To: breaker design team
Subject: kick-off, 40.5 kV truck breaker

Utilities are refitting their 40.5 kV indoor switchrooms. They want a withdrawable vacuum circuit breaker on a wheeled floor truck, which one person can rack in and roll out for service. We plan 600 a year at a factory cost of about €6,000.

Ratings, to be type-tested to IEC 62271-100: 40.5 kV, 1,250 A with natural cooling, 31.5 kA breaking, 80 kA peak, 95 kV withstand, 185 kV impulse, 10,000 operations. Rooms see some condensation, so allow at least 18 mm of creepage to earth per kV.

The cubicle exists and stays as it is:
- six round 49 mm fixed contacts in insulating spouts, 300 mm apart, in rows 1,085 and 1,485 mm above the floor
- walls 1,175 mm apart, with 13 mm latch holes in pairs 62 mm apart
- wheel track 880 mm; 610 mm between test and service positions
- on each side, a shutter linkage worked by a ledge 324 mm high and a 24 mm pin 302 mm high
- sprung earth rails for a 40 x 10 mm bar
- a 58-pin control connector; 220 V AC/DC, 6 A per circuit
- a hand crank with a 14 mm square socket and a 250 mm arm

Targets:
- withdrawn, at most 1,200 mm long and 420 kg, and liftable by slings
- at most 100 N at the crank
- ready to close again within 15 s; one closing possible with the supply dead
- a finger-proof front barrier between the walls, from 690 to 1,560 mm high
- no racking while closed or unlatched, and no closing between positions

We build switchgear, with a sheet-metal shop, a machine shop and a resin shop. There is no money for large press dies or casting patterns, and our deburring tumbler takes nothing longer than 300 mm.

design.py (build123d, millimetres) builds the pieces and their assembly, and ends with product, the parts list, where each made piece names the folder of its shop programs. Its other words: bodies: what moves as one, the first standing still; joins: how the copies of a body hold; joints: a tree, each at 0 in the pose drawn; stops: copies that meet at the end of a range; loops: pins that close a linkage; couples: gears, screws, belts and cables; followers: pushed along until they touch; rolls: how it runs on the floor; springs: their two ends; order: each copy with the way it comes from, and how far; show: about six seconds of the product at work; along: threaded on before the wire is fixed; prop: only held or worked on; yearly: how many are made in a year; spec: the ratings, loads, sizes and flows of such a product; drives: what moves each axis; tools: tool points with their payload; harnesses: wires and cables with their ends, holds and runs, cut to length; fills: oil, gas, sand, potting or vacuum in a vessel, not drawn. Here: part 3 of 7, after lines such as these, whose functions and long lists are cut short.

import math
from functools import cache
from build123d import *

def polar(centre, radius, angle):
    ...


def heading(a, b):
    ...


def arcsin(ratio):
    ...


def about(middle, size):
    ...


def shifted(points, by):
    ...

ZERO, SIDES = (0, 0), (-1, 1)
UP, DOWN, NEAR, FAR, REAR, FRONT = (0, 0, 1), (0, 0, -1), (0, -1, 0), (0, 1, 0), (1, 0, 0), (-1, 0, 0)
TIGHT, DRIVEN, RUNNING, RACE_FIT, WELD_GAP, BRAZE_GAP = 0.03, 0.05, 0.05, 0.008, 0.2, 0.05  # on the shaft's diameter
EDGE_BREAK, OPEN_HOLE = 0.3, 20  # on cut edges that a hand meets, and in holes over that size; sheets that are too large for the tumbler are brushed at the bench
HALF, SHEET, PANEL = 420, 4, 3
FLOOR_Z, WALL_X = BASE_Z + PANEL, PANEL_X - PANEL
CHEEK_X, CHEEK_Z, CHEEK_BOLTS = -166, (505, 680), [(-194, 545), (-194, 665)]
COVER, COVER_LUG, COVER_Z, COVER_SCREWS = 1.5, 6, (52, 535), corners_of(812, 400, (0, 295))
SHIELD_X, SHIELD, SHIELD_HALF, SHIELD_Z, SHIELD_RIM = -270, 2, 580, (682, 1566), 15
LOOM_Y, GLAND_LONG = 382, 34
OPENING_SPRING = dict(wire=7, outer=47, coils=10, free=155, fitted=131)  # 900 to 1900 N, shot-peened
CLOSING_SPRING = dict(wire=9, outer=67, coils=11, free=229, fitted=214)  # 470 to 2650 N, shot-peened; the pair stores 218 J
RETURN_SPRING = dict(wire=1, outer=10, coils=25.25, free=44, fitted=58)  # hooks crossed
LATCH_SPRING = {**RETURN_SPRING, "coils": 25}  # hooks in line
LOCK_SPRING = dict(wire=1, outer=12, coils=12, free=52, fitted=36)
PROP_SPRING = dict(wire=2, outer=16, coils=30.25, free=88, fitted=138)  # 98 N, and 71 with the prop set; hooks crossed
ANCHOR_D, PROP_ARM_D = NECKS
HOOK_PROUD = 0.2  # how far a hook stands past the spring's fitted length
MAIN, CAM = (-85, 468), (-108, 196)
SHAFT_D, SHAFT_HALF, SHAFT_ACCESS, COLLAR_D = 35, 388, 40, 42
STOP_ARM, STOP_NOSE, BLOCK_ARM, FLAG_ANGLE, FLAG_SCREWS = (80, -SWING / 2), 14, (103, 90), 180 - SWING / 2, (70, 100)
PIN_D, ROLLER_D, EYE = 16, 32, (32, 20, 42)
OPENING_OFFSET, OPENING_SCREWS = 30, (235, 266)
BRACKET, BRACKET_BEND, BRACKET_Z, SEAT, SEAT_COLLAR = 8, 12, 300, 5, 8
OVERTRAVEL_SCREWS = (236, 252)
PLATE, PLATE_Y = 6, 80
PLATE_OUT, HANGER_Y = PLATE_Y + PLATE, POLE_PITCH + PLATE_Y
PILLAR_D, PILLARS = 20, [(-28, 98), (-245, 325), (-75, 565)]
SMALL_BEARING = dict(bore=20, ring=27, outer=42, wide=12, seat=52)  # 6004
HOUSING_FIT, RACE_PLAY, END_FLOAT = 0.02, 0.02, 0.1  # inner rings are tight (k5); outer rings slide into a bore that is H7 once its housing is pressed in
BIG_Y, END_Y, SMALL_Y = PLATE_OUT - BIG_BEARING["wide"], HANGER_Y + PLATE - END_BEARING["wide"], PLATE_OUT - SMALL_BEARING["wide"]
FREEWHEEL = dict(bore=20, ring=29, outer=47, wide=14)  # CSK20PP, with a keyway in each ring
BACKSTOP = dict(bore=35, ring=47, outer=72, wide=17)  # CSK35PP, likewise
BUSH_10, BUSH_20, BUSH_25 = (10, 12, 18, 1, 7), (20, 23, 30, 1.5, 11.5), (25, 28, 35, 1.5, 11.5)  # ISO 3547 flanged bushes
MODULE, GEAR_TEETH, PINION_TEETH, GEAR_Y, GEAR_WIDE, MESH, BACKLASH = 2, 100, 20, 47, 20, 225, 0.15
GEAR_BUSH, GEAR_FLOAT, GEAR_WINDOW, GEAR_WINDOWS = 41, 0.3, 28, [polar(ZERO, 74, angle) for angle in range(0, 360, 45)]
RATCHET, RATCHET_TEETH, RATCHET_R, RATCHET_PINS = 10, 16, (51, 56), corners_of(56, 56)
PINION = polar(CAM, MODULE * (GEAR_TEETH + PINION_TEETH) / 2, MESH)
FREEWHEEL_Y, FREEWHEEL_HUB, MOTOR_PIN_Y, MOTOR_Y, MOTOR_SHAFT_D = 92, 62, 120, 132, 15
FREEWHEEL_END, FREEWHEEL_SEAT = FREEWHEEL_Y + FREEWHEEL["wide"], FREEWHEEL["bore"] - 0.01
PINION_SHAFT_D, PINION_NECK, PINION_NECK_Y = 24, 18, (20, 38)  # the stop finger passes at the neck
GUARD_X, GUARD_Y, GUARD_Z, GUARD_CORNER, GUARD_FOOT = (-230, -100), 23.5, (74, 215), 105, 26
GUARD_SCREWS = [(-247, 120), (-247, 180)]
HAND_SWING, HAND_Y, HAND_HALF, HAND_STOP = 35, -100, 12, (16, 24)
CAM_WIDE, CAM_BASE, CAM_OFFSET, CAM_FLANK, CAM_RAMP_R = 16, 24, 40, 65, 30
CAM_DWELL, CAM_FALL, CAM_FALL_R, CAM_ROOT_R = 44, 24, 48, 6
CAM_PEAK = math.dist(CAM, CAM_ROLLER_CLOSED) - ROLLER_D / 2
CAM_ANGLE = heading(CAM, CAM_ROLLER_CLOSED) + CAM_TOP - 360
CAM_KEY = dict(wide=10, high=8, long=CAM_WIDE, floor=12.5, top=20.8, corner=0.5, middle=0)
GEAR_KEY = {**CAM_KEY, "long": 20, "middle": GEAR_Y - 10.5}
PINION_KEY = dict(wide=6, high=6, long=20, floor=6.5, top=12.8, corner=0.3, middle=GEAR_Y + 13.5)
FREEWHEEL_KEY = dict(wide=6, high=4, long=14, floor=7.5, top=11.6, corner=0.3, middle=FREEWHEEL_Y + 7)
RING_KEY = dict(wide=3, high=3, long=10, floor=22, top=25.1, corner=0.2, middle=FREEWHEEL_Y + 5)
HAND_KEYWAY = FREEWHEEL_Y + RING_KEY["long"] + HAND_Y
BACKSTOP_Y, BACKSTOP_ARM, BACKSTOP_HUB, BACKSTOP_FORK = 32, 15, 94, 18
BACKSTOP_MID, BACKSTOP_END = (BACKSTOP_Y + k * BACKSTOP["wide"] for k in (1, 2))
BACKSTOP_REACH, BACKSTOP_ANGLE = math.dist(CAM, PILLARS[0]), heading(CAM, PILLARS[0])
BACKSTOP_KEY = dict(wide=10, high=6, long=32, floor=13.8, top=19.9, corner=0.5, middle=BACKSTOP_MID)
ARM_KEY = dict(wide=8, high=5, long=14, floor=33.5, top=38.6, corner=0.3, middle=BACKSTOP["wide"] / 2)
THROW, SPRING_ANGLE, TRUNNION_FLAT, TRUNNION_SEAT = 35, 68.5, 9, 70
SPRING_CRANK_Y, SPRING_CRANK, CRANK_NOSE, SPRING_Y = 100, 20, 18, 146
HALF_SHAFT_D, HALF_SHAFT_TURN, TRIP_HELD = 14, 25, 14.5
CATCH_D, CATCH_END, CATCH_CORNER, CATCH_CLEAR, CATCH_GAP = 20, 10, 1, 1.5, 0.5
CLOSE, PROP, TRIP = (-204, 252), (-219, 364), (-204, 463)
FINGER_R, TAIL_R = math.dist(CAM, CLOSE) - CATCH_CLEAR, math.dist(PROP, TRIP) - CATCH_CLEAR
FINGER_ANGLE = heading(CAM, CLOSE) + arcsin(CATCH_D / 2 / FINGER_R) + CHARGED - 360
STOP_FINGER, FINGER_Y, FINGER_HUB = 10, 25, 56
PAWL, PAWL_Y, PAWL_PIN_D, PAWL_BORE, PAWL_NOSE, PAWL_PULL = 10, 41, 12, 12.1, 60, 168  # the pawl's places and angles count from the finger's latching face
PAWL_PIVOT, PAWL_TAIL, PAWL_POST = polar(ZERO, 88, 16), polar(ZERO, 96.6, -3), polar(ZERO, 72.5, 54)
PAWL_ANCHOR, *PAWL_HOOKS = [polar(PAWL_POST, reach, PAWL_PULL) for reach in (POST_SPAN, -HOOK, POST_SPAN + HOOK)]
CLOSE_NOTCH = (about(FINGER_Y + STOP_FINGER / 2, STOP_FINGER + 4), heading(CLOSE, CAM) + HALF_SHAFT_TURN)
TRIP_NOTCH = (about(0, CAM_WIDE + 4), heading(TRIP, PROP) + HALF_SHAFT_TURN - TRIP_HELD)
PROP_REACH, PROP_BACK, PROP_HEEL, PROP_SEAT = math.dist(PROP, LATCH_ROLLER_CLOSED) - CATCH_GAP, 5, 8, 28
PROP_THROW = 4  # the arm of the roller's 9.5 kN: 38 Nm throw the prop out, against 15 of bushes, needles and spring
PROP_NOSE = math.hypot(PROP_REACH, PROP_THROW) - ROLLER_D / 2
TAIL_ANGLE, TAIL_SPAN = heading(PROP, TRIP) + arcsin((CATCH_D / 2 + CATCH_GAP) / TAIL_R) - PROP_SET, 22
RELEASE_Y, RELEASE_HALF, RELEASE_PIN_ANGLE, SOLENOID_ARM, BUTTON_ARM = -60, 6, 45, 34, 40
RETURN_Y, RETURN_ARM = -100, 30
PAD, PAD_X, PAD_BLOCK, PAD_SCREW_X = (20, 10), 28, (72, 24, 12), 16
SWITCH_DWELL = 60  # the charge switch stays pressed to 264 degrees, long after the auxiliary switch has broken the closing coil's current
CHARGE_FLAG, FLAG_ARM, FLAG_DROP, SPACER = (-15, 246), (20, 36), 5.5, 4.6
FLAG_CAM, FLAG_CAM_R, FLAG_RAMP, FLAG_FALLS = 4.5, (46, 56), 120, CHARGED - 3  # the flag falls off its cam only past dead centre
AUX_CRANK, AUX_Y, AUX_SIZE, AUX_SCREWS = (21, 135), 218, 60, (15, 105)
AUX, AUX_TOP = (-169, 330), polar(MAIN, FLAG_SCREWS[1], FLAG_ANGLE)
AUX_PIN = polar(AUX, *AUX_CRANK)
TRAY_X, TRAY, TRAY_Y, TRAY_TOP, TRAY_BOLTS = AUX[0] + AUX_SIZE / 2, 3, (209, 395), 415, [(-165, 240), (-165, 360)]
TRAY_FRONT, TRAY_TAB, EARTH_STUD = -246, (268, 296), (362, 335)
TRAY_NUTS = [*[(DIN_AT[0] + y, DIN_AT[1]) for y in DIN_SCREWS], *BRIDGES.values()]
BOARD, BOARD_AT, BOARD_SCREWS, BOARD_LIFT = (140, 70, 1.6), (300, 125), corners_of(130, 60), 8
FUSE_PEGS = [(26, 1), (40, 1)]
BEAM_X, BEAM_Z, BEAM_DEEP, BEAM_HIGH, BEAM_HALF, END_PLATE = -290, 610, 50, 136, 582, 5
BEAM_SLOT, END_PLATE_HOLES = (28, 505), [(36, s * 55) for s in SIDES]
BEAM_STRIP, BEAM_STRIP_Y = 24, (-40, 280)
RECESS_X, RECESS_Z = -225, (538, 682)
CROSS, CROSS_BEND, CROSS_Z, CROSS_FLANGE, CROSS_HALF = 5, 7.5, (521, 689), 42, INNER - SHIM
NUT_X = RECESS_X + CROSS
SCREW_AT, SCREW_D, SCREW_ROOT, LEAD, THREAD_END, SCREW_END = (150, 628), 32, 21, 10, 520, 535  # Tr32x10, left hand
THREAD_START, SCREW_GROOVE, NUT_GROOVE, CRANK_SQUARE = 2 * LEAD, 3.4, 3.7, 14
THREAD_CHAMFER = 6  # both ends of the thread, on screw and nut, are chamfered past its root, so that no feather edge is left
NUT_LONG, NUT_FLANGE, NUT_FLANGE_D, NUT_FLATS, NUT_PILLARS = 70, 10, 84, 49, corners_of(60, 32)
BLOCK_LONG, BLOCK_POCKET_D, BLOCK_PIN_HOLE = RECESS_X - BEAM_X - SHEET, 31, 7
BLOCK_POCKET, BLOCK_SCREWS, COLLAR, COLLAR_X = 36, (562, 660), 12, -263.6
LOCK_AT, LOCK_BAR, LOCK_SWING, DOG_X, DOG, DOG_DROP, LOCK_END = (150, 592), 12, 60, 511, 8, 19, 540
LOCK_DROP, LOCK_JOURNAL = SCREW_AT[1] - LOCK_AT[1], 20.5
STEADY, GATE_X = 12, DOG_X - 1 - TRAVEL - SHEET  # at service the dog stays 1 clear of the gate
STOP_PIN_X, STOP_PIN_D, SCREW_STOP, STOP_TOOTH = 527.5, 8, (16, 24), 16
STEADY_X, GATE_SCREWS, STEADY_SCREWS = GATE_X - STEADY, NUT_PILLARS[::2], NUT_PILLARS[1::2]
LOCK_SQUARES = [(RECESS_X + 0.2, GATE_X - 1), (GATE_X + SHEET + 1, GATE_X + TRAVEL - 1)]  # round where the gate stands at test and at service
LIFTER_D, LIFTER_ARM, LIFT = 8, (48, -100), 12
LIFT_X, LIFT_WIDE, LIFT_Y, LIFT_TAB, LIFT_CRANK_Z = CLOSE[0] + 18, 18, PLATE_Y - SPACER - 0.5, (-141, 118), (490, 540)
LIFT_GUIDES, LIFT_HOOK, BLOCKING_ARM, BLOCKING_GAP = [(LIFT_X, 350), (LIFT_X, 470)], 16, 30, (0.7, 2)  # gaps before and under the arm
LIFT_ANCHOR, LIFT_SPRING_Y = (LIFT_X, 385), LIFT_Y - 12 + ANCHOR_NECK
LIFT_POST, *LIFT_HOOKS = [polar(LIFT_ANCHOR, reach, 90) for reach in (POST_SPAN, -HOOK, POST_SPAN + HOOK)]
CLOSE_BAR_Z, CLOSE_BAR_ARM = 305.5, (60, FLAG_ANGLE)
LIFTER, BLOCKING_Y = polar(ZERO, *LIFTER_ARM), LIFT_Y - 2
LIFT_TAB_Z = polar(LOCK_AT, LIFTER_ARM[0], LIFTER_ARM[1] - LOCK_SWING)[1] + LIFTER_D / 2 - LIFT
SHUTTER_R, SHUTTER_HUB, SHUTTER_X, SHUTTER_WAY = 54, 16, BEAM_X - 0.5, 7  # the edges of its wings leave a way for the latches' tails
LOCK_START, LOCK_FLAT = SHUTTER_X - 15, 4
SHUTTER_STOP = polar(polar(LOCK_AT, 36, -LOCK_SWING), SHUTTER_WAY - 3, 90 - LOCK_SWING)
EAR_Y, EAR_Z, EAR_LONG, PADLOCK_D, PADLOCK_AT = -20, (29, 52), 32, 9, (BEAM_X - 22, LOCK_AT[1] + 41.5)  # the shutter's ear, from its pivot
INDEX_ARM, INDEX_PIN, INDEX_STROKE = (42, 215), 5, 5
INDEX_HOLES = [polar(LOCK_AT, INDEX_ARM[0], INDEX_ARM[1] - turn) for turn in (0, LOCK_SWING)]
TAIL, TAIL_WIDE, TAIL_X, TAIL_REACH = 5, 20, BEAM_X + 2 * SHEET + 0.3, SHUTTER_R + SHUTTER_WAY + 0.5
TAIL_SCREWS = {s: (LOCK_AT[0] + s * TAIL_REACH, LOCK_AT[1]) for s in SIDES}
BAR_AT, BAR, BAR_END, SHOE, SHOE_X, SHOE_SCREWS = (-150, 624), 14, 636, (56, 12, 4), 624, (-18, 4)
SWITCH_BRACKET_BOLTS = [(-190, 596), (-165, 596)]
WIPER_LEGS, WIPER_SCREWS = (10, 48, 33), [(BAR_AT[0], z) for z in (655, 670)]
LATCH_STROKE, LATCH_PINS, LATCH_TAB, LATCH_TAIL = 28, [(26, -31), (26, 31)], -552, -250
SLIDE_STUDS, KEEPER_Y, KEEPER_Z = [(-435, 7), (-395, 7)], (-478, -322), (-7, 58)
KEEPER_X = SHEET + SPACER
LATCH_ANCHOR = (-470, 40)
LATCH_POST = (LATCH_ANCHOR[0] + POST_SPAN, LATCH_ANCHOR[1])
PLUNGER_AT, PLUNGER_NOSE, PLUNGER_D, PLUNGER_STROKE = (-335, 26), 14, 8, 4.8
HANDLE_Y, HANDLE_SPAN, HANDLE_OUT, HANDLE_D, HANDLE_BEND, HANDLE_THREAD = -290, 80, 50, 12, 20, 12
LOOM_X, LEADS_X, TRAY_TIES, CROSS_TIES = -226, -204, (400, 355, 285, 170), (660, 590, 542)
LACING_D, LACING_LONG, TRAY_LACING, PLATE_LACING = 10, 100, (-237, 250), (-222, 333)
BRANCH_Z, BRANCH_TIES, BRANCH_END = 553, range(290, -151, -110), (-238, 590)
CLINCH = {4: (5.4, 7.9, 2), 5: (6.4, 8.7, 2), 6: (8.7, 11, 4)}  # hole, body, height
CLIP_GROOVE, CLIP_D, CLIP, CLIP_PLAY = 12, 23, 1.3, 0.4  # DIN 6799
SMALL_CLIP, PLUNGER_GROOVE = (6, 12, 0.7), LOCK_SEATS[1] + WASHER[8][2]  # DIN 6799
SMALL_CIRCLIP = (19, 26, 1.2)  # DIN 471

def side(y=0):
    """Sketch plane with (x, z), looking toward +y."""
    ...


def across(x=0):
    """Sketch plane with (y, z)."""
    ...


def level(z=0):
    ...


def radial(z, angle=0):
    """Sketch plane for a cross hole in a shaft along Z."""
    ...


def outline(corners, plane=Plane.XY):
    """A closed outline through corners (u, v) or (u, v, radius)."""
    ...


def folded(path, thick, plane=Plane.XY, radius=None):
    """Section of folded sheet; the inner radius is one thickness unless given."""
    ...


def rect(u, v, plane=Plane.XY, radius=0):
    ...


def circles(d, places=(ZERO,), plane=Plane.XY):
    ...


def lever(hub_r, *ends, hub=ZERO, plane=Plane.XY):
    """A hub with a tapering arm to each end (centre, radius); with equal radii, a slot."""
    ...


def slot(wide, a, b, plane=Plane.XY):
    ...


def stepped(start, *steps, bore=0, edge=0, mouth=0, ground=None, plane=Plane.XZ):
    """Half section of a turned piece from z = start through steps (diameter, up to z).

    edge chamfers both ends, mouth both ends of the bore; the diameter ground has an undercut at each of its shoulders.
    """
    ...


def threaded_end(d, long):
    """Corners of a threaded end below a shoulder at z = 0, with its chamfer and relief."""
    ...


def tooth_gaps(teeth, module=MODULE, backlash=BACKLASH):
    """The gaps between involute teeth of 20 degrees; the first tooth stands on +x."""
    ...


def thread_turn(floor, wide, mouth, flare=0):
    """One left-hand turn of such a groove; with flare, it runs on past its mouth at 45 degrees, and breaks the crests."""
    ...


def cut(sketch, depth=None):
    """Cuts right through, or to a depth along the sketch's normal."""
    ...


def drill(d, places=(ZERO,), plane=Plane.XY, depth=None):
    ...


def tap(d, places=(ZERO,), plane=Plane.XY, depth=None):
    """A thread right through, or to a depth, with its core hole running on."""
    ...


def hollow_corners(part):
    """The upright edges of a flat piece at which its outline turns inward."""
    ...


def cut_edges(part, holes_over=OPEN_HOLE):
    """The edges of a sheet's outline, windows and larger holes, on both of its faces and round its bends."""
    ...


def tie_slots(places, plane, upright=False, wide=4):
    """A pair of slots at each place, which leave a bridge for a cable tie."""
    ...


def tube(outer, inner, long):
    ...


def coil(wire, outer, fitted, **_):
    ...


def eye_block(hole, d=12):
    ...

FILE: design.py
def spring_seat(outer, wire, collar=0, **_):
    spigot = outer - 2 * wire - 1
    with BuildPart() as part:
        revolve(stepped(-SEAT - collar, *([(spigot, -SEAT)] if collar else []), (outer + 1, 0), (spigot, 10), bore=12.3, edge=0.5))
    return part.part


def make_opening_seat():
    return spring_seat(**OPENING_SPRING, collar=SEAT_COLLAR)


def make_spring_bracket():
    with BuildPart() as part:
        extrude(folded([(-22, BRACKET_Z), (WALL_X, BRACKET_Z), (WALL_X, OPENING_SCREWS[0] - 16)], BRACKET, side(), BRACKET_BEND), 30, both=True)
        drill(13)
        tap(8, [(0, z) for z in OPENING_SCREWS], across())
    return part.part


def make_overtravel_stop():
    with BuildPart() as part:
        extrude(rect((-22, OPENING_OFFSET + 12), (OVERTRAVEL_SCREWS[0] - 16, OVERTRAVEL_SCREWS[1] + 12), radius=3), -12)
        tap(6, [(OPENING_OFFSET, z) for z in OVERTRAVEL_SCREWS])
    return part.part


def keyway(wide, top, corner, **_):
    return rect((0, top), about(0, wide), radius=corner)


def key_seat(wide, long, floor, middle, end=1, **_):
    return slot(wide, *[(0, z) for z in about(end * middle, long)], across(floor))


def camshaft_section():
    end, seat = SPRING_CRANK_Y + SPRING_CRANK / 2, SHAFT_D + RACE_FIT
    return stepped(-end, (seat, CAM_WIDE / 2), (COLLAR_D, FINGER_Y), (seat, end), edge=1, ground=seat)


def camshaft_key_seats():
    return [key_seat(**BACKSTOP_KEY, end=-1), key_seat(**CAM_KEY), key_seat(**GEAR_KEY)]


def make_camshaft():
    seats = camshaft_key_seats()
    with BuildPart() as part:
        revolve(camshaft_section())
        for seat in seats:
            cut(seat, COLLAR_D / 2)
        drill(10, [(s * SPRING_CRANK_Y, 0) for s in SIDES], radial(0, CAM_ANGLE - SPRING_ANGLE - 90))
    return part.part


def make_cam():  # a steep ramp for the free stroke, a flat flank for the wipe, a dwell while the prop sets, a fall onto the prop, and the drop
    flank_centre, flank_r = (CAM_OFFSET, 0), CAM_PEAK - CAM_OFFSET
    ramp_centre = polar(flank_centre, flank_r - CAM_RAMP_R, -CAM_FLANK)
    reach, from_base, from_ramp = math.hypot(*ramp_centre), CAM_BASE + CAM_ROOT_R, CAM_RAMP_R + CAM_ROOT_R
    root_angle = heading(ZERO, ramp_centre) - 90 + arcsin((reach ** 2 + from_base ** 2 - from_ramp ** 2) / (2 * reach * from_base))
    ramp_start = heading(ramp_centre, polar(ZERO, from_base, root_angle))
    with BuildPart() as part:
        with BuildSketch() as profile:
            with BuildLine():
                fall = CenterArc(polar(ZERO, CAM_PEAK - CAM_FALL_R, CAM_DWELL), CAM_FALL_R, CAM_DWELL, CAM_FALL)
                CenterArc(ZERO, CAM_PEAK, 0, CAM_DWELL)
                CenterArc(flank_centre, flank_r, -CAM_FLANK, CAM_FLANK)
                ramp = CenterArc(ramp_centre, CAM_RAMP_R, ramp_start, (-CAM_FLANK - ramp_start) % 360)
                drop = heading(ZERO, tuple(fall @ 1))
                base = CenterArc(ZERO, CAM_BASE, drop, (root_angle - drop) % 360)
                RadiusArc(base @ 1, ramp @ 0, CAM_ROOT_R)
                Line(fall @ 1, base @ 0)
            make_face()
            fillet(profile.vertices().sort_by_distance(base @ 0)[0], CAM_ROOT_R)
        extrude(amount=CAM_WIDE / 2, both=True)
        drill(SHAFT_D + TIGHT)
        cut(keyway(**CAM_KEY))
    return part.part


def make_cam_spacer():
    return tube(COLLAR_D, SHAFT_D + 0.2, BACKSTOP_Y - CAM_WIDE / 2)


def make_backstop_spacer():
    return tube(COLLAR_D, SHAFT_D + 0.2, BIG_Y - BACKSTOP_END)


def backstop_slot(stock=0):
    return slot(PILLAR_D + RUNNING - stock, (BACKSTOP_REACH - 2, 0), (BACKSTOP_REACH + PILLAR_D, 0))


def backstop_plate(stock=0):
    end = (BACKSTOP_REACH, 0)
    with BuildPart() as part:
        extrude(circles(BACKSTOP_HUB), BACKSTOP_ARM / 2, both=True)
        extrude(lever(15, (end, 8)), BACKSTOP_ARM / 2, both=True)
        extrude(rect((BACKSTOP_REACH - 24, BACKSTOP_REACH + 10), (-BACKSTOP_FORK, BACKSTOP_FORK), radius=5), BACKSTOP_ARM / 2, both=True)
        fillet(hollow_corners(part).sort_by(Axis.X)[:2], 15)
        fillet(hollow_corners(part).sort_by(Axis.X)[-2:], 3)
        cut(backstop_slot(stock))
        drill(BACKSTOP["outer"] - HOUSING_FIT - stock)
    return part.part


def make_backstop_arm():  # its fork bears on a pillar, so that the one-way bearing takes torque, and none of the cam's force
    plate = backstop_plate()
    with BuildPart() as part:
        add(plate)
        cut(keyway(**ARM_KEY))
    return part.part


def gear_section():
    hub = BIG_Y - GEAR_Y - GEAR_FLOAT
    return stepped(0, (MODULE * (GEAR_TEETH + 2), GEAR_WIDE), (FINGER_HUB, hub - 1), (COLLAR_D + 2, hub), bore=GEAR_BUSH + RUNNING, mouth=0.3)


def make_charging_gear():  # runs loose on the camshaft, and drives it by ratchet wheel, pawl and stop finger
    with BuildPart() as part:
        revolve(gear_section())
        cut(tooth_gaps(GEAR_TEETH), GEAR_WIDE)
        drill(GEAR_WINDOW, GEAR_WINDOWS)
        drill(8, RATCHET_PINS)
    return part.part


def make_ratchet_wheel():
    with BuildPart() as part:
        extrude(outline([polar(ZERO, r, k * 360 / RATCHET_TEETH) for k in range(RATCHET_TEETH) for r in RATCHET_R]), RATCHET)
        drill(FINGER_HUB + 2)
        drill(8, RATCHET_PINS)
    return part.part


def make_charging_pawl():  # past dead centre the close shaft presses its tail in and throws the drive out, so that only the springs load the latch
    root = RATCHET_R[0] + 0.06
    with BuildPart() as part:
        extrude(lever(PAWL_PIN_D, (PAWL_TAIL, 8), hub=PAWL_PIVOT), PAWL / 2, both=True)
        extrude(outline([polar(ZERO, root, PAWL_NOSE), polar(PAWL_PIVOT, -3, PAWL_NOSE), polar(PAWL_PIVOT, 8, PAWL_NOSE), (*polar(ZERO, root + 9, PAWL_NOSE), 2)]), PAWL / 2, both=True)
        fillet(hollow_corners(part), 5)
        drill(PAWL_BORE, [PAWL_PIVOT])
        drill(ANCHOR_D, plane=Plane(PAWL_POST, z_dir=(*polar(ZERO, 1, PAWL_PULL + 90), 0)), depth=25)
    return part.part


def finger_plate(stock=0):
    """With stock on the latching face, before grinding."""
    with BuildPart() as part:
        extrude(rect((0, FINGER_R + 5), (-stock, 22)), -STOP_FINGER)
        extrude(circles(2 * FINGER_R), -STOP_FINGER, mode=Mode.INTERSECT)
        extrude(lever(FINGER_HUB / 2 + 2, (PAWL_PIVOT, PAWL_PIN_D), (PAWL_ANCHOR, 7)), -STOP_FINGER)
        fillet(hollow_corners(part), 7)
    return part.part


def finger_keyway():
    return Rot(0, 0, CAM_ANGLE - FINGER_ANGLE) * keyway(**GEAR_KEY)


def make_stop_finger():  # keyed to the camshaft; it carries the pawl
    plate = finger_plate()
    with BuildPart() as part:
        add(plate)
        extrude(circles(FINGER_HUB), FINGER_Y - GEAR_Y)
        drill(SHAFT_D + TIGHT)
        cut(finger_keyway())
        drill(PAWL_PIN_D, [PAWL_PIVOT])
        drill(ANCHOR_D, [PAWL_ANCHOR])
    return part.part


def pinion_section():
    return stepped(0, (MODULE * (PINION_TEETH + 2), GEAR_WIDE), (30, SMALL_Y - GEAR_Y - 1), (SMALL_BEARING["ring"] + 0.5, SMALL_Y - GEAR_Y), bore=SMALL_BEARING["bore"] + TIGHT, mouth=0.5)


def make_pinion():
    with BuildPart() as part:
        revolve(pinion_section())
        cut(tooth_gaps(PINION_TEETH), GEAR_WIDE)
        cut(keyway(**PINION_KEY))
    return part.part


def pinion_shaft_section(ends=FREEWHEEL_SEAT):
    seat, (groove, _, clip), (near, far) = SMALL_BEARING["bore"] + RACE_FIT, SMALL_CIRCLIP, PINION_NECK_Y
    return stepped(-FREEWHEEL_END - 5, (ends, -FREEWHEEL_END - clip - 0.1), (groove, -FREEWHEEL_END), (ends, -PLATE_OUT - 1), (seat, -SMALL_Y),
                   (PINION_SHAFT_D, near), (PINION_NECK, far), (PINION_SHAFT_D, GEAR_Y), (seat, PLATE_OUT + 1), (ends, FREEWHEEL_END), edge=0.5, ground=seat)


def pinion_key_seats():
    return [key_seat(**PINION_KEY), *[key_seat(**FREEWHEEL_KEY, end=s) for s in SIDES]]


def make_pinion_shaft():
    seats = pinion_key_seats()
    with BuildPart() as part:
        revolve(pinion_shaft_section())
        for seat in seats:
            cut(seat, PINION_SHAFT_D)
    return part.part


def make_freewheel_spacer():
    return tube(26, FREEWHEEL["bore"] + 0.5, FREEWHEEL_Y - PLATE_OUT)


def ring_keyway(way=1):
    """Both ends of the keyway for a freewheel's outer ring."""
    return [(way * r, 0) for r in (RING_KEY["floor"] - 2, RING_KEY["top"])]


def make_motor_coupling():
    wide = FREEWHEEL["wide"]
    with BuildPart() as part:
        revolve(stepped(0, (FREEWHEEL_HUB, wide + 6), (30, MOTOR_Y - 3 - FREEWHEEL_Y), bore=MOTOR_SHAFT_D + TIGHT, edge=0.5))
        drill(FREEWHEEL["outer"] - HOUSING_FIT, depth=wide)
        cut(slot(RING_KEY["wide"], *ring_keyway()), RING_KEY["long"])
        drill(FREEWHEEL["outer"] - 6, depth=wide + 1)
        drill(6, plane=radial(MOTOR_PIN_Y - FREEWHEEL_Y))
    return part.part


def make_motor_spacer():
    return tube(12, 7, MOTOR_Y - PLATE_OUT)


def make_gear_guard():  # keeps fingers out of the mesh: before it, under it, and beside it; it draws out to the front, and so frees the motor's screws
    (front, back), (low, high), bend = GUARD_X, GUARD_Z, 2 * COVER
    with BuildPart() as part:
        extrude(folded([(front - GUARD_FOOT, PLATE_Y), (front, PLATE_Y), (front, GUARD_Y), (back, GUARD_Y)], COVER, level(high)), high - low - bend, dir=DOWN)
        extrude(folded([(GUARD_Y, high), (GUARD_Y, low), (PLATE_Y - bend, low)], COVER, across(back)), back - front - bend, dir=FRONT)
        cut(outline([(back, high - GUARD_CORNER), (back, high), (back - GUARD_CORNER, high)], side()))
        cut(slot(PINION_NECK + 3, PINION, (back, PINION[1]), side()))
        drill(4.5, GUARD_SCREWS, side())
    return part.part


def make_hand_stop():
    with BuildPart() as part:
        revolve(stepped(0, HAND_STOP, edge=0.5))
        tap(8, depth=14)
    return part.part


def make_hand_lever():  # takes a charging bar of 250, at 100 N
    with BuildPart() as part:
        extrude(circles(FREEWHEEL_HUB), 10, both=True)
        extrude(rect((0, 64), (-HAND_HALF, HAND_HALF)), 10, both=True)
        fillet([edge for edge in part.edges().filter_by(Axis.Z) if 0 < edge.center().X < 30], 8)
        drill(FREEWHEEL["outer"] - HOUSING_FIT)
        cut(slot(RING_KEY["wide"], *ring_keyway(-1), level(HAND_KEYWAY)), -20)
        drill(13, plane=across(64), depth=-34)
    return part.part


def crank_outline(dwell=0):
    """With a dwell, its nose runs on as a lobe for the charge switch."""
    with BuildSketch() as sketch:
        add(lever(28, *[(polar(ZERO, THROW, angle), CRANK_NOSE) for angle in {0, dwell}]))
        if dwell:
            with BuildLine():
                lobe = CenterArc(ZERO, THROW + CRANK_NOSE, 0, dwell)
                Polyline(lobe @ 1, ZERO, lobe @ 0)
            make_face()
    return sketch.sketch


def make_spring_crank(cam=None, dwell=SWITCH_DWELL):
    rim = crank_outline(dwell)
    with BuildPart() as part:
        extrude(rim, SPRING_CRANK / 2, both=True)
        if cam:
            extrude(cam, -FLAG_CAM)
        drill(SHAFT_D + TIGHT)
        drill(20, [(THROW, 0)])
        drill(10, plane=side())
    return part.part


def flag_cam():
    """A round that holds the flag up, a step off which it falls, and a ramp that lifts it again in closing."""
    (low, high), step = FLAG_CAM_R, FLAG_FALLS - 90 - SPRING_ANGLE
    with BuildSketch(level(SPRING_CRANK / 2)) as sketch:
        with BuildLine():
            rim = CenterArc(ZERO, high, step + FLAG_RAMP, 360 - FLAG_RAMP)
            ramp = TangentArc(rim @ 0, polar(ZERO, low, step), tangent=-(rim % 0))
            Line(ramp @ 1, rim @ 1)
        make_face()
    return sketch.sketch


def make_flag_crank():  # the far spring crank, with the cam for the charge flag
    return make_spring_crank(flag_cam(), dwell=0)


def make_spring_pin():  # z = 0 is the middle of the spring's eye
    face, eye, d = SPRING_CRANK_Y + SPRING_CRANK / 2 - SPRING_Y, EYE[1] / 2 + 0.3, PIN_D - RUNNING
    with BuildPart() as part:
        revolve(stepped(face - SPRING_CRANK, (20 + DRIVEN, face), (25, -eye), (d, eye), (CLIP_GROOVE, eye + CLIP + 0.2), (d, eye + 5), edge=1))
    return part.part


def make_spring_eye():
    return eye_block(circles(PIN_D))


def make_spring_rod():
    end = CLOSING_SPRING["fitted"] + 2 * SEAT + 34
    with BuildPart() as part:
        revolve(stepped(-20, (12, end), edge=1))
        drill(4, plane=radial(end - 6))  # for a tommy bar
    return part.part


def make_closing_spring():
    return coil(**CLOSING_SPRING)


def make_closing_seat():
    return spring_seat(**CLOSING_SPRING)


def make_trunnion_bar():
    shoulder, end = PLATE_Y - BUSH_25[3] - 0.2, SPRING_Y + 22
    with BuildPart() as part:
        revolve(stepped(-end, (25 - RUNNING, -shoulder), (28, shoulder), (25 - RUNNING, end), edge=1))
        for s in SIDES:
            cut(rect((-20, -TRUNNION_FLAT), about(s * SPRING_Y, TRUNNION_SEAT), side()))
            drill(12.3, plane=radial(s * SPRING_Y))
    return part.part


def make_trip_prop():  # the tail is slim, to swing in within the cam's dwell
    toe, heel = TAIL_ANGLE, TAIL_ANGLE + TAIL_SPAN
    tail = [(7, toe - 90), (TAIL_R, toe), (TAIL_R + 10, (toe + heel) / 2), (TAIL_R, heel), (TAIL_R - 5, heel, 2), (TAIL_R - 10, toe + 6, 8), (14, toe + 90)]
    with BuildSketch() as nose:  # an arc about a point beside the pivot: it has no dead centre, and the roller drives it all the way out
        add(outline([(0, -16), (PROP_NOSE + 1, -PROP_HEEL), (PROP_NOSE + 1, PROP_BACK), (0, PROP_BACK)]))
        with Locations((0, -PROP_THROW)):
            add(circles(2 * PROP_NOSE), rotation=180, mode=Mode.INTERSECT)
        fillet(nose.vertices().sort_by(Axis.X)[-2:], 2)
    with BuildPart() as part:
        extrude(outline([(*polar(ZERO, r, angle), *radius) for r, angle, *radius in tail]), CAM_WIDE / 2, both=True)
        extrude(circles(2 * TAIL_R), CAM_WIDE / 2, both=True, mode=Mode.INTERSECT)
        extrude(circles(50), CAM_WIDE / 2, both=True)
        extrude(nose.sketch, CAM_WIDE / 2, both=True)
        fillet(hollow_corners(part), 8)
        drill(PROP_SEAT)
    return part.part


def make_buffer_block():  # its buffers catch the prop's arm both ways; the rear one sets the tail's gap to the half shaft
    long, deep, high = PAD_BLOCK
    with BuildPart() as part:
        extrude(rect(about(0, long), (-deep, 0)), high)
        tap(6, [(s * PAD_X, RETURN_Y + PLATE_OUT) for s in SIDES])
        drill(6.2, [(s * PAD_SCREW_X, high / 2) for s in SIDES], side())
    return part.part


def make_prop_shaft():
    shoulder, d = PLATE_Y - BUSH_20[3] - 0.2, 20 - RUNNING
    with BuildPart() as part:
        revolve(stepped(RETURN_Y - 11, (d, -shoulder), (32, -CAM_WIDE / 2), (PROP_SEAT + DRIVEN, CAM_WIDE / 2), (PROP_SEAT - 0.5, shoulder), (d, PLATE_OUT + 4), edge=0.5))
        drill(PROP_ARM_D, plane=radial(RETURN_Y))
    return part.part


def half_shaft_section(notch):
    """It swells round the notch, so that the half that is left there is as strong as the shank."""
    shoulder, d, r = PLATE_Y - BUSH_10[3] - 0.2, 10 - RUNNING, (HALF_SHAFT_D - RUNNING) / 2
    start, end = notch[0] - CATCH_END, notch[1] + CATCH_END
    swell = outline([(0, start), (r, start), (CATCH_D / 2, start + 5), (CATCH_D / 2, end - 5), (r, end), (0, end)], Plane.XZ)
    return stepped(RETURN_Y - 6, (d, -shoulder), (2 * r, shoulder), (d, PLATE_OUT), edge=0.5, ground=d) + swell

def half_shaft(notch, notch_angle, pin_hole, pin_angle):
    """Cut away to its axis where the latch passes."""
    with BuildPart() as part:
        revolve(half_shaft_section(notch))
        cut(rect(notch, (0, CATCH_D), radial(0, 90 - notch_angle), CATCH_CORNER))
        drill(ANCHOR_D, plane=radial(RETURN_Y))
        drill(pin_hole, plane=radial(RELEASE_Y, -pin_angle))
    return part.part


def make_close_shaft():
    shaft = half_shaft(*CLOSE_NOTCH, 4, RELEASE_PIN_ANGLE)
    with BuildPart() as part:
        add(shaft)
        drill(4, plane=radial(BLOCKING_Y))
    return part.part


def make_trip_shaft():  # the wide pin hole lets the lever fall back while the prop's tail still holds the shaft turned
    return half_shaft(*TRIP_NOTCH, 6.8, RELEASE_PIN_ANGLE + HALF_SHAFT_TURN / 2 - TRIP_HELD)


def make_release_lever():  # the solenoid lifts one arm, the button pushes the other
    w = RELEASE_HALF
    with BuildPart() as part:
        extrude(outline([(w, -w), (w, BUTTON_ARM + 10, 3), (-w, BUTTON_ARM + 10, 3), (-w, w), (-SOLENOID_ARM - 9, w, 3), (-SOLENOID_ARM - 9, -w, 3)]), 5, both=True)
        extrude(circles(26), 5, both=True)
        drill(HALF_SHAFT_D)
        drill(4, plane=radial(0, RELEASE_PIN_ANGLE))
    return part.part


def hooked_coil(wire, outer, coils, fitted, **_):
    mean = outer - wire
    with BuildPart() as hook:
        with BuildLine(Plane.XZ) as path:
            crossing = Line((mean / 2, mean), (0, mean))
            JernArc(crossing @ 1, crossing % 1, (mean - wire / 2 + HOOK_PROUD) / 2, 290)
        sweep(circles(wire, [(0, mean)], across(mean / 2)), path.line)
    with BuildPart() as part:
        revolve(stepped(mean - wire, (outer, fitted - mean + wire), bore=mean - wire))
        with Locations(Location(), Location((0, 0, fitted), (180, 0, 360 * coils))):
            add(hook.part)
    return part.part


def make_return_spring():
    return hooked_coil(**RETURN_SPRING)


def make_prop_spring():
    return hooked_coil(**PROP_SPRING)


def make_position_flag():  # x runs out along the lever's arm
    with BuildPart() as part:
        extrude(folded([(165, 42), (165, 0), (FLAG_SCREWS[0] - 12, 0)], SHIELD, side()), 32, both=True)
        for s in SIDES:
            cut(outline([(0, s * 11), (125, s * 11), (148, s * 32), (0, s * 32)]))
        drill(6.6, [(r, 0) for r in FLAG_SCREWS])
    return part.part


def make_charge_flag():  # its nib rides on the flag crank's cam
    (x, z), (low, high) = (CAM[0] - CHARGE_FLAG[0], CAM[1] + FLAG_CAM_R[1] - CHARGE_FLAG[1]), FLAG_ARM
    with BuildPart() as part:
        extrude(folded([(-240, -45), (-240, 0), (10, 0)], PANEL, side()), 50, both=True)
        extrude(outline([(10, -9, 8), (10, 12, 8), (-50, high, 20), (-210, high, 5), (-222, 42, 5), (-250, 42), (-250, 2), (-222, 2, 5), (-210, low, 5),
                         (x - 14, low, 3), (x - 1.5, z), (x, z), (x, low, 2), (-50, low, 10), (-12, -9, 8)]), 50, both=True, mode=Mode.INTERSECT)
        drill(8.2)
    return part.part


def make_spacer():
    return tube(10, 6.2, SPACER)


def make_switch_link():
    end = (math.dist(AUX_PIN, AUX_TOP), 0)
    with BuildPart() as part:
        extrude(slot(18, ZERO, end), PANEL / 2, both=True)
        drill(8.2, [ZERO, end])
    return part.part


def make_control_tray():  # its far wall and near tab carry the looms
    (near, far), back, bend = TRAY_Y, TRAY_X + TRAY, 2 * TRAY + 1.5
    with BuildPart() as part:
        extrude(folded([(TRAY_X - 45, FLOOR_Z + TRAY), (TRAY_X, FLOOR_Z + TRAY), (TRAY_X, TRAY_TOP)], TRAY, side(far - bend)), far - near - 2 * bend)
        extrude(folded([(TRAY_FRONT, far), (back, far), (back, far - 20)], TRAY, level(TRAY_TOP)), TRAY_TOP - TRAY_TIES[-1] + 20, dir=DOWN)
        extrude(folded([(back, near + 20), (back, near), (TRAY_FRONT, near)], TRAY, level(TRAY_TAB[0])), TRAY_TAB[1] - TRAY_TAB[0], dir=UP)
        tie_slots([(LEADS_X, TRAY_TIES[2]), *[(LOOM_X, z) for z in TRAY_TIES]], side(), upright=True)
        drill(9, TRAY_BOLTS, depth=FLOOR_Z + TRAY)
        drill(6.6, [EARTH_STUD], across())
        drill(6.6, [TRAY_LACING], side())
        drill(5.5, [(AUX_Y + y, AUX[1]) for y in AUX_SCREWS], across())
        drill(CLINCH[5][0], TRAY_NUTS, across())
        tap(3, shifted(BOARD_SCREWS, BOARD_AT), across())
    return part.part


def make_lacing_bar():  # wires are tied along it
    with BuildPart() as part:
        revolve(stepped(0, (LACING_D, LACING_LONG), edge=0.5))
        tap(6, depth=15)
    return part.part


def make_control_board():  # fuses, varistors and the anti-pumping relay
    with BuildPart() as part:
        extrude(rect(about(0, BOARD[0]), about(0, BOARD[1])), BOARD[2])
        drill(3.2, BOARD_SCREWS)
        drill(2.7, FUSE_PEGS)
    return part.part


# ---------------------------------------------------------------- racking unit
# The crank goes on only with the shutter open, and the shutter opens only with the breaker open.
# While it is open the breaker cannot close, and it shuts only at test and at service.
# It opens only with both latches home in the cubicle; the handles draw their pins only at test, with the shutter shut.

def both_ends(points):
    """Places (y, z) on the beam's near half, and the same turned to its far half."""
    return [(-s * y, -s * z) for s in SIDES for y, z in points]


def on_beam(*points):
    return shifted(points, (0, -BEAM_Z))


def make_beam(brushed=True):
    low, high = about(0, BEAM_HIGH)
    with BuildPart() as part:
        extrude(folded([(BEAM_DEEP, low), (0, low), (0, high), (BEAM_DEEP, high)], SHEET, side()), BEAM_HALF, both=True)
        for s in SIDES:
            cut(rect(about(BEAM_SLOT[0], 18), about(s * BEAM_SLOT[1], 48), level(low), 2), SHEET)
            for z in about(0, HANDLE_SPAN):
                cut(slot(HANDLE_D + 1, (s * HANDLE_Y, z), (s * (HANDLE_Y + LATCH_STROKE), z), across()))
        drill(6.6, both_ends(SLIDE_STUDS), across())
        drill(30, on_beam(SCREW_AT), across())
        drill(13, on_beam(LOCK_AT), across())
        drill(9, on_beam(BAR_AT, *[(SCREW_AT[0], z) for z in BLOCK_SCREWS]), across())
        drill(6, on_beam(SHUTTER_STOP), across())
        drill(INDEX_PIN + 0.5, on_beam(*INDEX_HOLES), across())
        for s, (y, z) in TAIL_SCREWS.items():
            cut(slot(8.4, *on_beam((y + s, z), (y - s * (LATCH_STROKE + 1), z)), across()))
        drill(PLUNGER_NOSE + 0.2, both_ends([PLUNGER_AT]), across())
        if brushed:
            chamfer(cut_edges(part), EDGE_BREAK)
    return part.part


def make_beam_end():
    low, high = about(0, BEAM_HIGH - 2 * SHEET)
    with BuildPart() as part:
        extrude(outline([(SHEET, low, SHEET + 1), (BEAM_DEEP, low), (BEAM_DEEP, high), (SHEET, high, SHEET + 1)]), END_PLATE)
        drill(12.5, LATCH_PINS)
        drill(5, END_PLATE_HOLES)
    return part.part


def make_beam_strip():  # doubles a flange, so that the beam bears the crank's full force on a truck that is stuck
    with BuildPart() as part:
        extrude(rect((BEAM_DEEP - BEAM_STRIP, BEAM_DEEP), BEAM_STRIP_Y), SHEET / 2, both=True)
    return part.part


def make_latch_slide(brushed=True):
    (first, z), (last, _) = SLIDE_STUDS
    with BuildPart() as part:
        extrude(folded([(BEAM_DEEP - 4, LATCH_TAB), (SHEET + 0.3, LATCH_TAB), (SHEET + 0.3, LATCH_TAIL)], SHEET), 56, both=True)
        cut(slot(10.2, (first - LATCH_STROKE + 0.1, z), (last - 0.1, z), across()))
        drill(8.5, LATCH_PINS, side())
        drill(6.6, [(HANDLE_Y, z) for z in about(0, HANDLE_SPAN)], across())
        drill(ANCHOR_D, [LATCH_POST], across())
        drill(PLUNGER_NOSE + 0.4, [PLUNGER_AT], across())  # keyhole for the lock plunger
        cut(slot(PLUNGER_D + 1, PLUNGER_AT, (PLUNGER_AT[0] - LATCH_STROKE, PLUNGER_AT[1]), across()))
        if brushed:
            chamfer(cut_edges(part), EDGE_BREAK)
    return part.part


def latch_tail(s):
    """Carries a latch's stroke to the shutter: unless the latch is home, the head of the screw in its end stands in the way of a wing."""
    (y, z), handle, half = TAIL_SCREWS[s], -s * HANDLE_Y, TAIL_WIDE / 2
    with BuildPart() as part:
        extrude(rect(about(handle, TAIL_WIDE), about(BEAM_Z, HANDLE_SPAN + TAIL_WIDE), radius=3), TAIL)
        extrude(rect(sorted((handle, y - s * half)), about(z, TAIL_WIDE), radius=3), TAIL)
        fillet(hollow_corners(part), 5)
        drill(6.6, [(handle, v) for v in about(BEAM_Z, HANDLE_SPAN)])
        tap(6, [(y, z)])
    return part.part


def make_near_latch_tail():
    return latch_tail(-1)


def make_far_latch_tail():
    return latch_tail(1)


def make_latch_pin():
    long = BEAM_HALF + LATCH_STROKE + LATCH_TAB
    with BuildPart() as part:
        revolve(outline([*threaded_end(8, 34), (6, 0), (6, long - 4), (4, long), (0, long)], Plane.XZ))
    return part.part


def make_slide_keeper():
    with BuildPart() as part:
        extrude(rect(KEEPER_Y, KEEPER_Z, radius=2), PANEL)
        drill(6.6, SLIDE_STUDS)
        drill(ANCHOR_D, [LATCH_ANCHOR])
        drill(PLUNGER_D + 0.2, [PLUNGER_AT])
        cut(slot(ANCHOR_D + 3, LATCH_POST, (LATCH_POST[0] + LATCH_STROKE, LATCH_POST[1])))
    return part.part


def make_latch_spring():
    return hooked_coil(**LATCH_SPRING)


def make_lock_plunger():  # once the truck leaves the beam, its nose enters the slide's keyhole and locks the handle
    groove, _, clip = SMALL_CLIP
    with BuildPart() as part:
        revolve(stepped(-6, (PLUNGER_NOSE, KEEPER_X - PLUNGER_STROKE), (PLUNGER_D, PLUNGER_GROOVE + clip - 1), (groove, PLUNGER_GROOVE + clip), (PLUNGER_D, RECESS_X - BEAM_X), edge=0.5))
    return part.part


def make_lock_spring():
    return coil(**LOCK_SPRING)


def make_latch_handle():
    low, high = about(0, HANDLE_SPAN)
    with BuildPart() as part:
        with BuildLine(Plane.XZ) as path:
            FilletPolyline((0, low), (-HANDLE_OUT, low), (-HANDLE_OUT, high), (0, high), radius=HANDLE_BEND)
        sweep(circles(HANDLE_D, [(0, low)], across()), path.line)
        tap(6, [(0, low), (0, high)], across(), -HANDLE_THREAD)
    return part.part


def block_outline():
    return rect(about(0, 40), (BLOCK_SCREWS[0] - 9 - SCREW_AT[1], BLOCK_SCREWS[1] + 9 - SCREW_AT[1]))


def make_thrust_block():  # z along the screw from the beam's web
    with BuildPart() as part:
        extrude(block_outline(), BLOCK_LONG)
        drill(BUSH_20[1])
        drill(BLOCK_POCKET_D, depth=BLOCK_POCKET)
        drill(LOCK_BAR, [(0, -LOCK_DROP)])
        tap(8, [(0, z - SCREW_AT[1]) for z in BLOCK_SCREWS], depth=20)
        drill(BLOCK_PIN_HOLE, [(0, COLLAR_X + COLLAR / 2 - BEAM_X - SHEET)], across())  # to drive the collar's pin
    return part.part


def screw_section():
    """The lead screw as turned; z = 0 at the nut's flange."""
    shoulder, relief, end = RECESS_X + BUSH_20[3] + 0.1 - NUT_X, SCREW_ROOT - 0.4, THREAD_END - NUT_X
    with BuildSketch(Plane.XZ) as sketch:
        add(stepped(BEAM_X + SHEET - NUT_X, (18, COLLAR_X - NUT_X), (20 - RUNNING, shoulder), (SCREW_D, shoulder + 6), (relief, SCREW_END - NUT_X), edge=1.5, plane=Plane.XY))
        add(outline([(relief / 2, THREAD_START), (SCREW_D / 2, THREAD_START + THREAD_CHAMFER), (SCREW_D / 2, end - THREAD_CHAMFER), (relief / 2, end)]))
    return sketch.sketch


def screw_turn(z):
    """One lead of the threaded screw, from z on."""
    groove = thread_turn(SCREW_ROOT / 2, SCREW_GROOVE, SCREW_D / 2 - EDGE_BREAK, flare=1)
    with BuildPart() as turn:
        revolve(screw_section())
        extrude(circles(2 * SCREW_D, plane=level(z)), LEAD, mode=Mode.INTERSECT)
        with Locations(*[(0, 0, z + k * LEAD) for k in (-1, 0, 1)]):
            add(groove, mode=Mode.SUBTRACT)
    return turn.part


def make_lead_screw():
    nose, start, end = BEAM_X + SHEET - NUT_X, THREAD_START, THREAD_END - NUT_X
    turns = [screw_turn(z).faces() for z in (start, start + LEAD, end - LEAD)]
    first, full, last = (faces.filter_by(Plane.XY, reverse=True) for faces in turns)
    flats = (turns[0] + turns[-1]).filter_by(Plane.XY).sort_by(Axis.Z)
    skin = [flats[0], *first, *[Pos(0, 0, z) * face for z in range(0, end - start - 2 * LEAD, LEAD) for face in full], *last, flats[-1]]
    with BuildPart() as part:
        revolve(screw_section())
        with BuildSketch(level(nose)):  # square for the crank
            Circle(SCREW_D / 2)
            Rectangle(CRANK_SQUARE, CRANK_SQUARE, mode=Mode.SUBTRACT)
        extrude(amount=COLLAR_X - NUT_X - nose, mode=Mode.SUBTRACT)
        drill(5, plane=radial(COLLAR_X - NUT_X + COLLAR / 2))
        drill(STOP_PIN_D, plane=radial(STOP_PIN_X - NUT_X, 90))
        drill(2 * SCREW_D, plane=level(start), depth=end - start)
        add(Solid(Shell(skin)), clean=False)
    return part.part


def make_screw_collar():
    with BuildPart() as part:
        revolve(stepped(0, (28, COLLAR), bore=20, edge=0.5))
        drill(5, plane=radial(COLLAR / 2))
    return part.part


def nut_section():
    flange, body, bore, recess = NUT_FLANGE_D / 2, 23, (SCREW_D - LEAD) / 2, SCREW_D / 2 + 1
    return outline([(recess, 0), (flange - 0.5, 0), (flange, 0.5), (flange, NUT_FLANGE), (body, NUT_FLANGE), (body, NUT_LONG - 1), (body - 1, NUT_LONG),
                    (recess, NUT_LONG), (bore, NUT_LONG - THREAD_CHAMFER), (bore, THREAD_START + THREAD_CHAMFER), (recess, THREAD_START)], Plane.XZ)


def make_lead_nut():
    groove = thread_turn(SCREW_D / 2 + 0.5, NUT_GROOVE, SCREW_ROOT / 2)
    with BuildPart() as part:
        revolve(nut_section())
        for s in SIDES:
            cut(rect((-50, 50), (s * NUT_FLATS / 2, s * 50)))
        drill(8.5, NUT_PILLARS)
        with Locations(*[(0, 0, (k + 0.5) * LEAD) for k in range(1, NUT_LONG // LEAD + 1)]):
            add(groove, mode=Mode.SUBTRACT, clean=False)
    return part.part


def make_cross_member():  # a shallow pan
    (low, high), bend = CROSS_Z, CROSS + CROSS_BEND + 0.5
    with BuildPart() as part:
        extrude(folded([(CROSS_FLANGE, low), (0, low), (0, high), (CROSS_FLANGE, high)], CROSS, side(), CROSS_BEND), LOOM_Y - 22, both=True)
        extrude(folded([(48, -CROSS_HALF), (0, -CROSS_HALF), (0, CROSS_HALF), (48, CROSS_HALF)], CROSS, level(low + bend), CROSS_BEND), high - low - 2 * bend)
        drill(11, shifted(CHEEK_BOLTS, (-RECESS_X, 0)), side())
        drill(SCREW_D + 4, [SCREW_AT], across())
        drill(8.5, shifted(NUT_PILLARS, SCREW_AT), across())
        drill(LOCK_JOURNAL, [LOCK_AT], across())
        drill(CLINCH[6][0], SWITCH_BRACKET_BOLTS, across())
        tap(4, WIPER_SCREWS, across())
        tie_slots([(y, BRANCH_Z) for y in BRANCH_TIES], across(), wide=CROSS)
        tie_slots([BRANCH_END, *[(LOOM_Y, z) for z in CROSS_TIES]], across(), upright=True, wide=CROSS)
        cut(rect(about(BAR_AT[0], BAR + 0.6), about(BAR_AT[1], BAR + 0.6), across()))
    return part.part


def make_nut_pillar():
    long = STEADY_X - NUT_X - NUT_FLANGE
    with BuildPart() as part:
        revolve(outline([*threaded_end(8, 24), (7, 0), (7, long - 0.5), (6.5, long), (0, long)], Plane.XZ))
        tap(8, plane=level(long), depth=-16)
    return part.part


def make_screw_steady():
    with BuildPart() as part:
        extrude(rect((-41, 41), (-LOCK_DROP - 18, 29), radius=6), STEADY)
        drill(SCREW_D + 0.3)
        drill(17.5, [(0, -LOCK_DROP)])
        drill(8.5, NUT_PILLARS)
    return part.part


def screw_stop_outline():
    half = [(20, SCREW_D / 2 + 1, 5), (20, 7, 3), (41, 7, 3), (41, 29, 6)]
    return outline(half + [(-u, v, radius) for u, v, radius in half[::-1]])


def make_screw_stop():  # at service the pin in the screw's end swings against its tooth: the crank stops, and no thrust clamps the interlock bar
    base, top = SCREW_STOP
    with BuildPart() as part:
        extrude(screw_stop_outline(), top)
        for ends in ((-50, -STOP_PIN_D / 2 - STOP_TOOTH), (-STOP_PIN_D / 2, 50)):
            cut(rect(ends, (base, top), side()))
        drill(8.5, STEADY_SCREWS)
    return part.part


def make_interlock_gate():  # its slot passes the square bar only with the shutter open, and keeps it so between test and service
    bar, half = (0, -LOCK_DROP), LOCK_BAR / 2 + 0.3
    flank = [(39, -LOCK_DROP - 18, 6), (39, -7, 6), (20, -7, 4), (14, -SCREW_D / 2 - 4, 4)]
    with BuildPart() as part:
        extrude(outline(flank + [(-u, v, radius) for u, v, radius in flank[::-1]]), SHEET)
        cut(rect((-2 * LOCK_DROP, half), (-half, half), Plane((*bar, 0), x_dir=(*polar(ZERO, 1, -LOCK_SWING), 0), z_dir=UP)))
        drill(8.5, GATE_SCREWS)
    return part.part


def slide_holes(way):
    """Slots for two guides and the spring's anchor, in a slide that moves up (1) or down (-1) from where it stands; and the hole for the spring's post."""
    above, below = (0.1, LIFT + 1) if way > 0 else (0.1 - LIFT, 3)
    for wide, (x, z) in zip((8.2, 8.2, ANCHOR_D + 2), [*LIFT_GUIDES, LIFT_ANCHOR]):
        cut(slot(wide, (x, z - above), (x, z - below), side()))
    drill(ANCHOR_D, [LIFT_POST], side())


def make_interlock_slide():  # while the shutter is open its toe stands before the blocking arm, so that the breaker cannot close; half of its lift is enough
    (front, rear), (near, far), (low, high) = about(LIFT_X, LIFT_WIDE), about(LIFT_TAB[0], LIFT_WIDE), LIFT_CRANK_Z
    face, toe, top, neck = CLOSE[0] - RELEASE_HALF - BLOCKING_GAP[0], CLOSE[1] - BLOCKING_ARM - BLOCKING_GAP[1], LIFT_TAB_Z + PANEL, high + 12
    throat, heel, instep, sole = LIFT_X - 2, LIFT_X + 20, toe - LIFT, toe - LIFT - LIFT_HOOK
    with BuildPart() as part:
        extrude(outline([(face, toe, 1), (face - LIFT_HOOK, toe, 2), (face - LIFT_HOOK, sole, 6), (heel, sole, 6), (heel, low - 70, 10), (rear, low - 40, 10), (rear, low - 4, 10),
                         (far, high - 4, 10), (far, neck), (near, neck), (near, high + 4, 10), (front, low + 4, 10), (front, toe + 70, 10), (throat, toe + 50, 10),
                         (throat, instep, 4), (face, instep, 1)], side(LIFT_Y)), PANEL)
        extrude(folded([(LIFT_Y - PANEL, neck), (LIFT_Y - PANEL, top), (LIFT_TAB[1], top)], PANEL, across(near)), LIFT_WIDE, dir=REAR)
        slide_holes(1)
    return part.part


def make_close_bar():  # the main shaft holds it up while the breaker is open; closed, its foot drops behind the release lever, and bars a second closing
    (front, rear), (x, z), knee = about(LIFT_X, LIFT_WIDE), polar(MAIN, *CLOSE_BAR_ARM), CLOSE_BAR_Z + 12
    ledge = z + LIFTER_D / 2
    with BuildPart() as part:
        extrude(outline([(front, knee), (rear, knee), (rear, ledge, 6), (x + 10, ledge, 2), (x + 10, ledge + 14, 4), (front, ledge + 14, 4)], side(PANEL - LIFT_Y)), PANEL)
        extrude(folded([(RELEASE_Y + 10, CLOSE_BAR_Z), (-LIFT_Y, CLOSE_BAR_Z), (-LIFT_Y, knee)], PANEL, across(front)), LIFT_WIDE, dir=REAR)
        slide_holes(-1)
    return part.part


def make_blocking_arm():
    with BuildPart() as part:
        extrude(rect((0, BLOCKING_ARM), (-RELEASE_HALF, RELEASE_HALF), radius=2), 5, both=True)
        extrude(circles(26), 5, both=True)
        drill(HALF_SHAFT_D)
        drill(4, plane=radial(0, 90))
    return part.part


def make_interlock_bar():  # z is the product's x
    with BuildPart() as part:
        revolve(stepped(LOCK_START, (10, SHUTTER_X), (LOCK_BAR - 0.1, DOG_X), (10, LOCK_END), edge=1))
        for start, end in LOCK_SQUARES:
            extrude(rect(about(0, LOCK_BAR), about(0, LOCK_BAR), level(start)), end - start)
        for flat in ((LOCK_START, SHUTTER_X), (DOG_X, LOCK_END)):
            cut(rect((LOCK_FLAT, LOCK_BAR), flat, across()))
    return part.part


def d_hole():
    with BuildSketch() as sketch:
        Circle(5.1)
        split(bisect_by=Plane.XZ.offset(-LOCK_FLAT - 0.1))
    return sketch.sketch


def make_crank_shutter():  # its upper wing covers the crank's hole; once it has turned, the rims of both wings bar the latches' tails
    edge, reach, (low, high) = EAR_Y + 2 * SHEET + 1, 2 * SHUTTER_R, EAR_Z
    with BuildPart() as part:
        extrude(rect((edge, reach), (SHUTTER_WAY, reach)), -SHEET)
        extrude(outline([(0, -SHUTTER_WAY), (-reach, -SHUTTER_WAY), polar((0, -SHUTTER_WAY), reach, 185 + LOCK_SWING)]), SHEET, dir=DOWN)
        extrude(circles(2 * SHUTTER_R), -SHEET, mode=Mode.INTERSECT)
        fillet(part.edges().filter_by(Axis.Z).filter_by(lambda corner: corner.center().Y < low and corner.center().length > SHUTTER_R), 2)
        extrude(circles(2 * SHUTTER_HUB), -SHEET)
        extrude(folded([(EAR_Y, -EAR_LONG), (EAR_Y, 0), (edge, 0)], SHEET, side(low)), high - low, dir=FAR)
        cut(d_hole())
        drill(PADLOCK_D, [(PADLOCK_AT[1] - LOCK_AT[1], PADLOCK_AT[0] - SHUTTER_X)], across())
        tap(8, [polar(ZERO, *INDEX_ARM)])
    return part.part
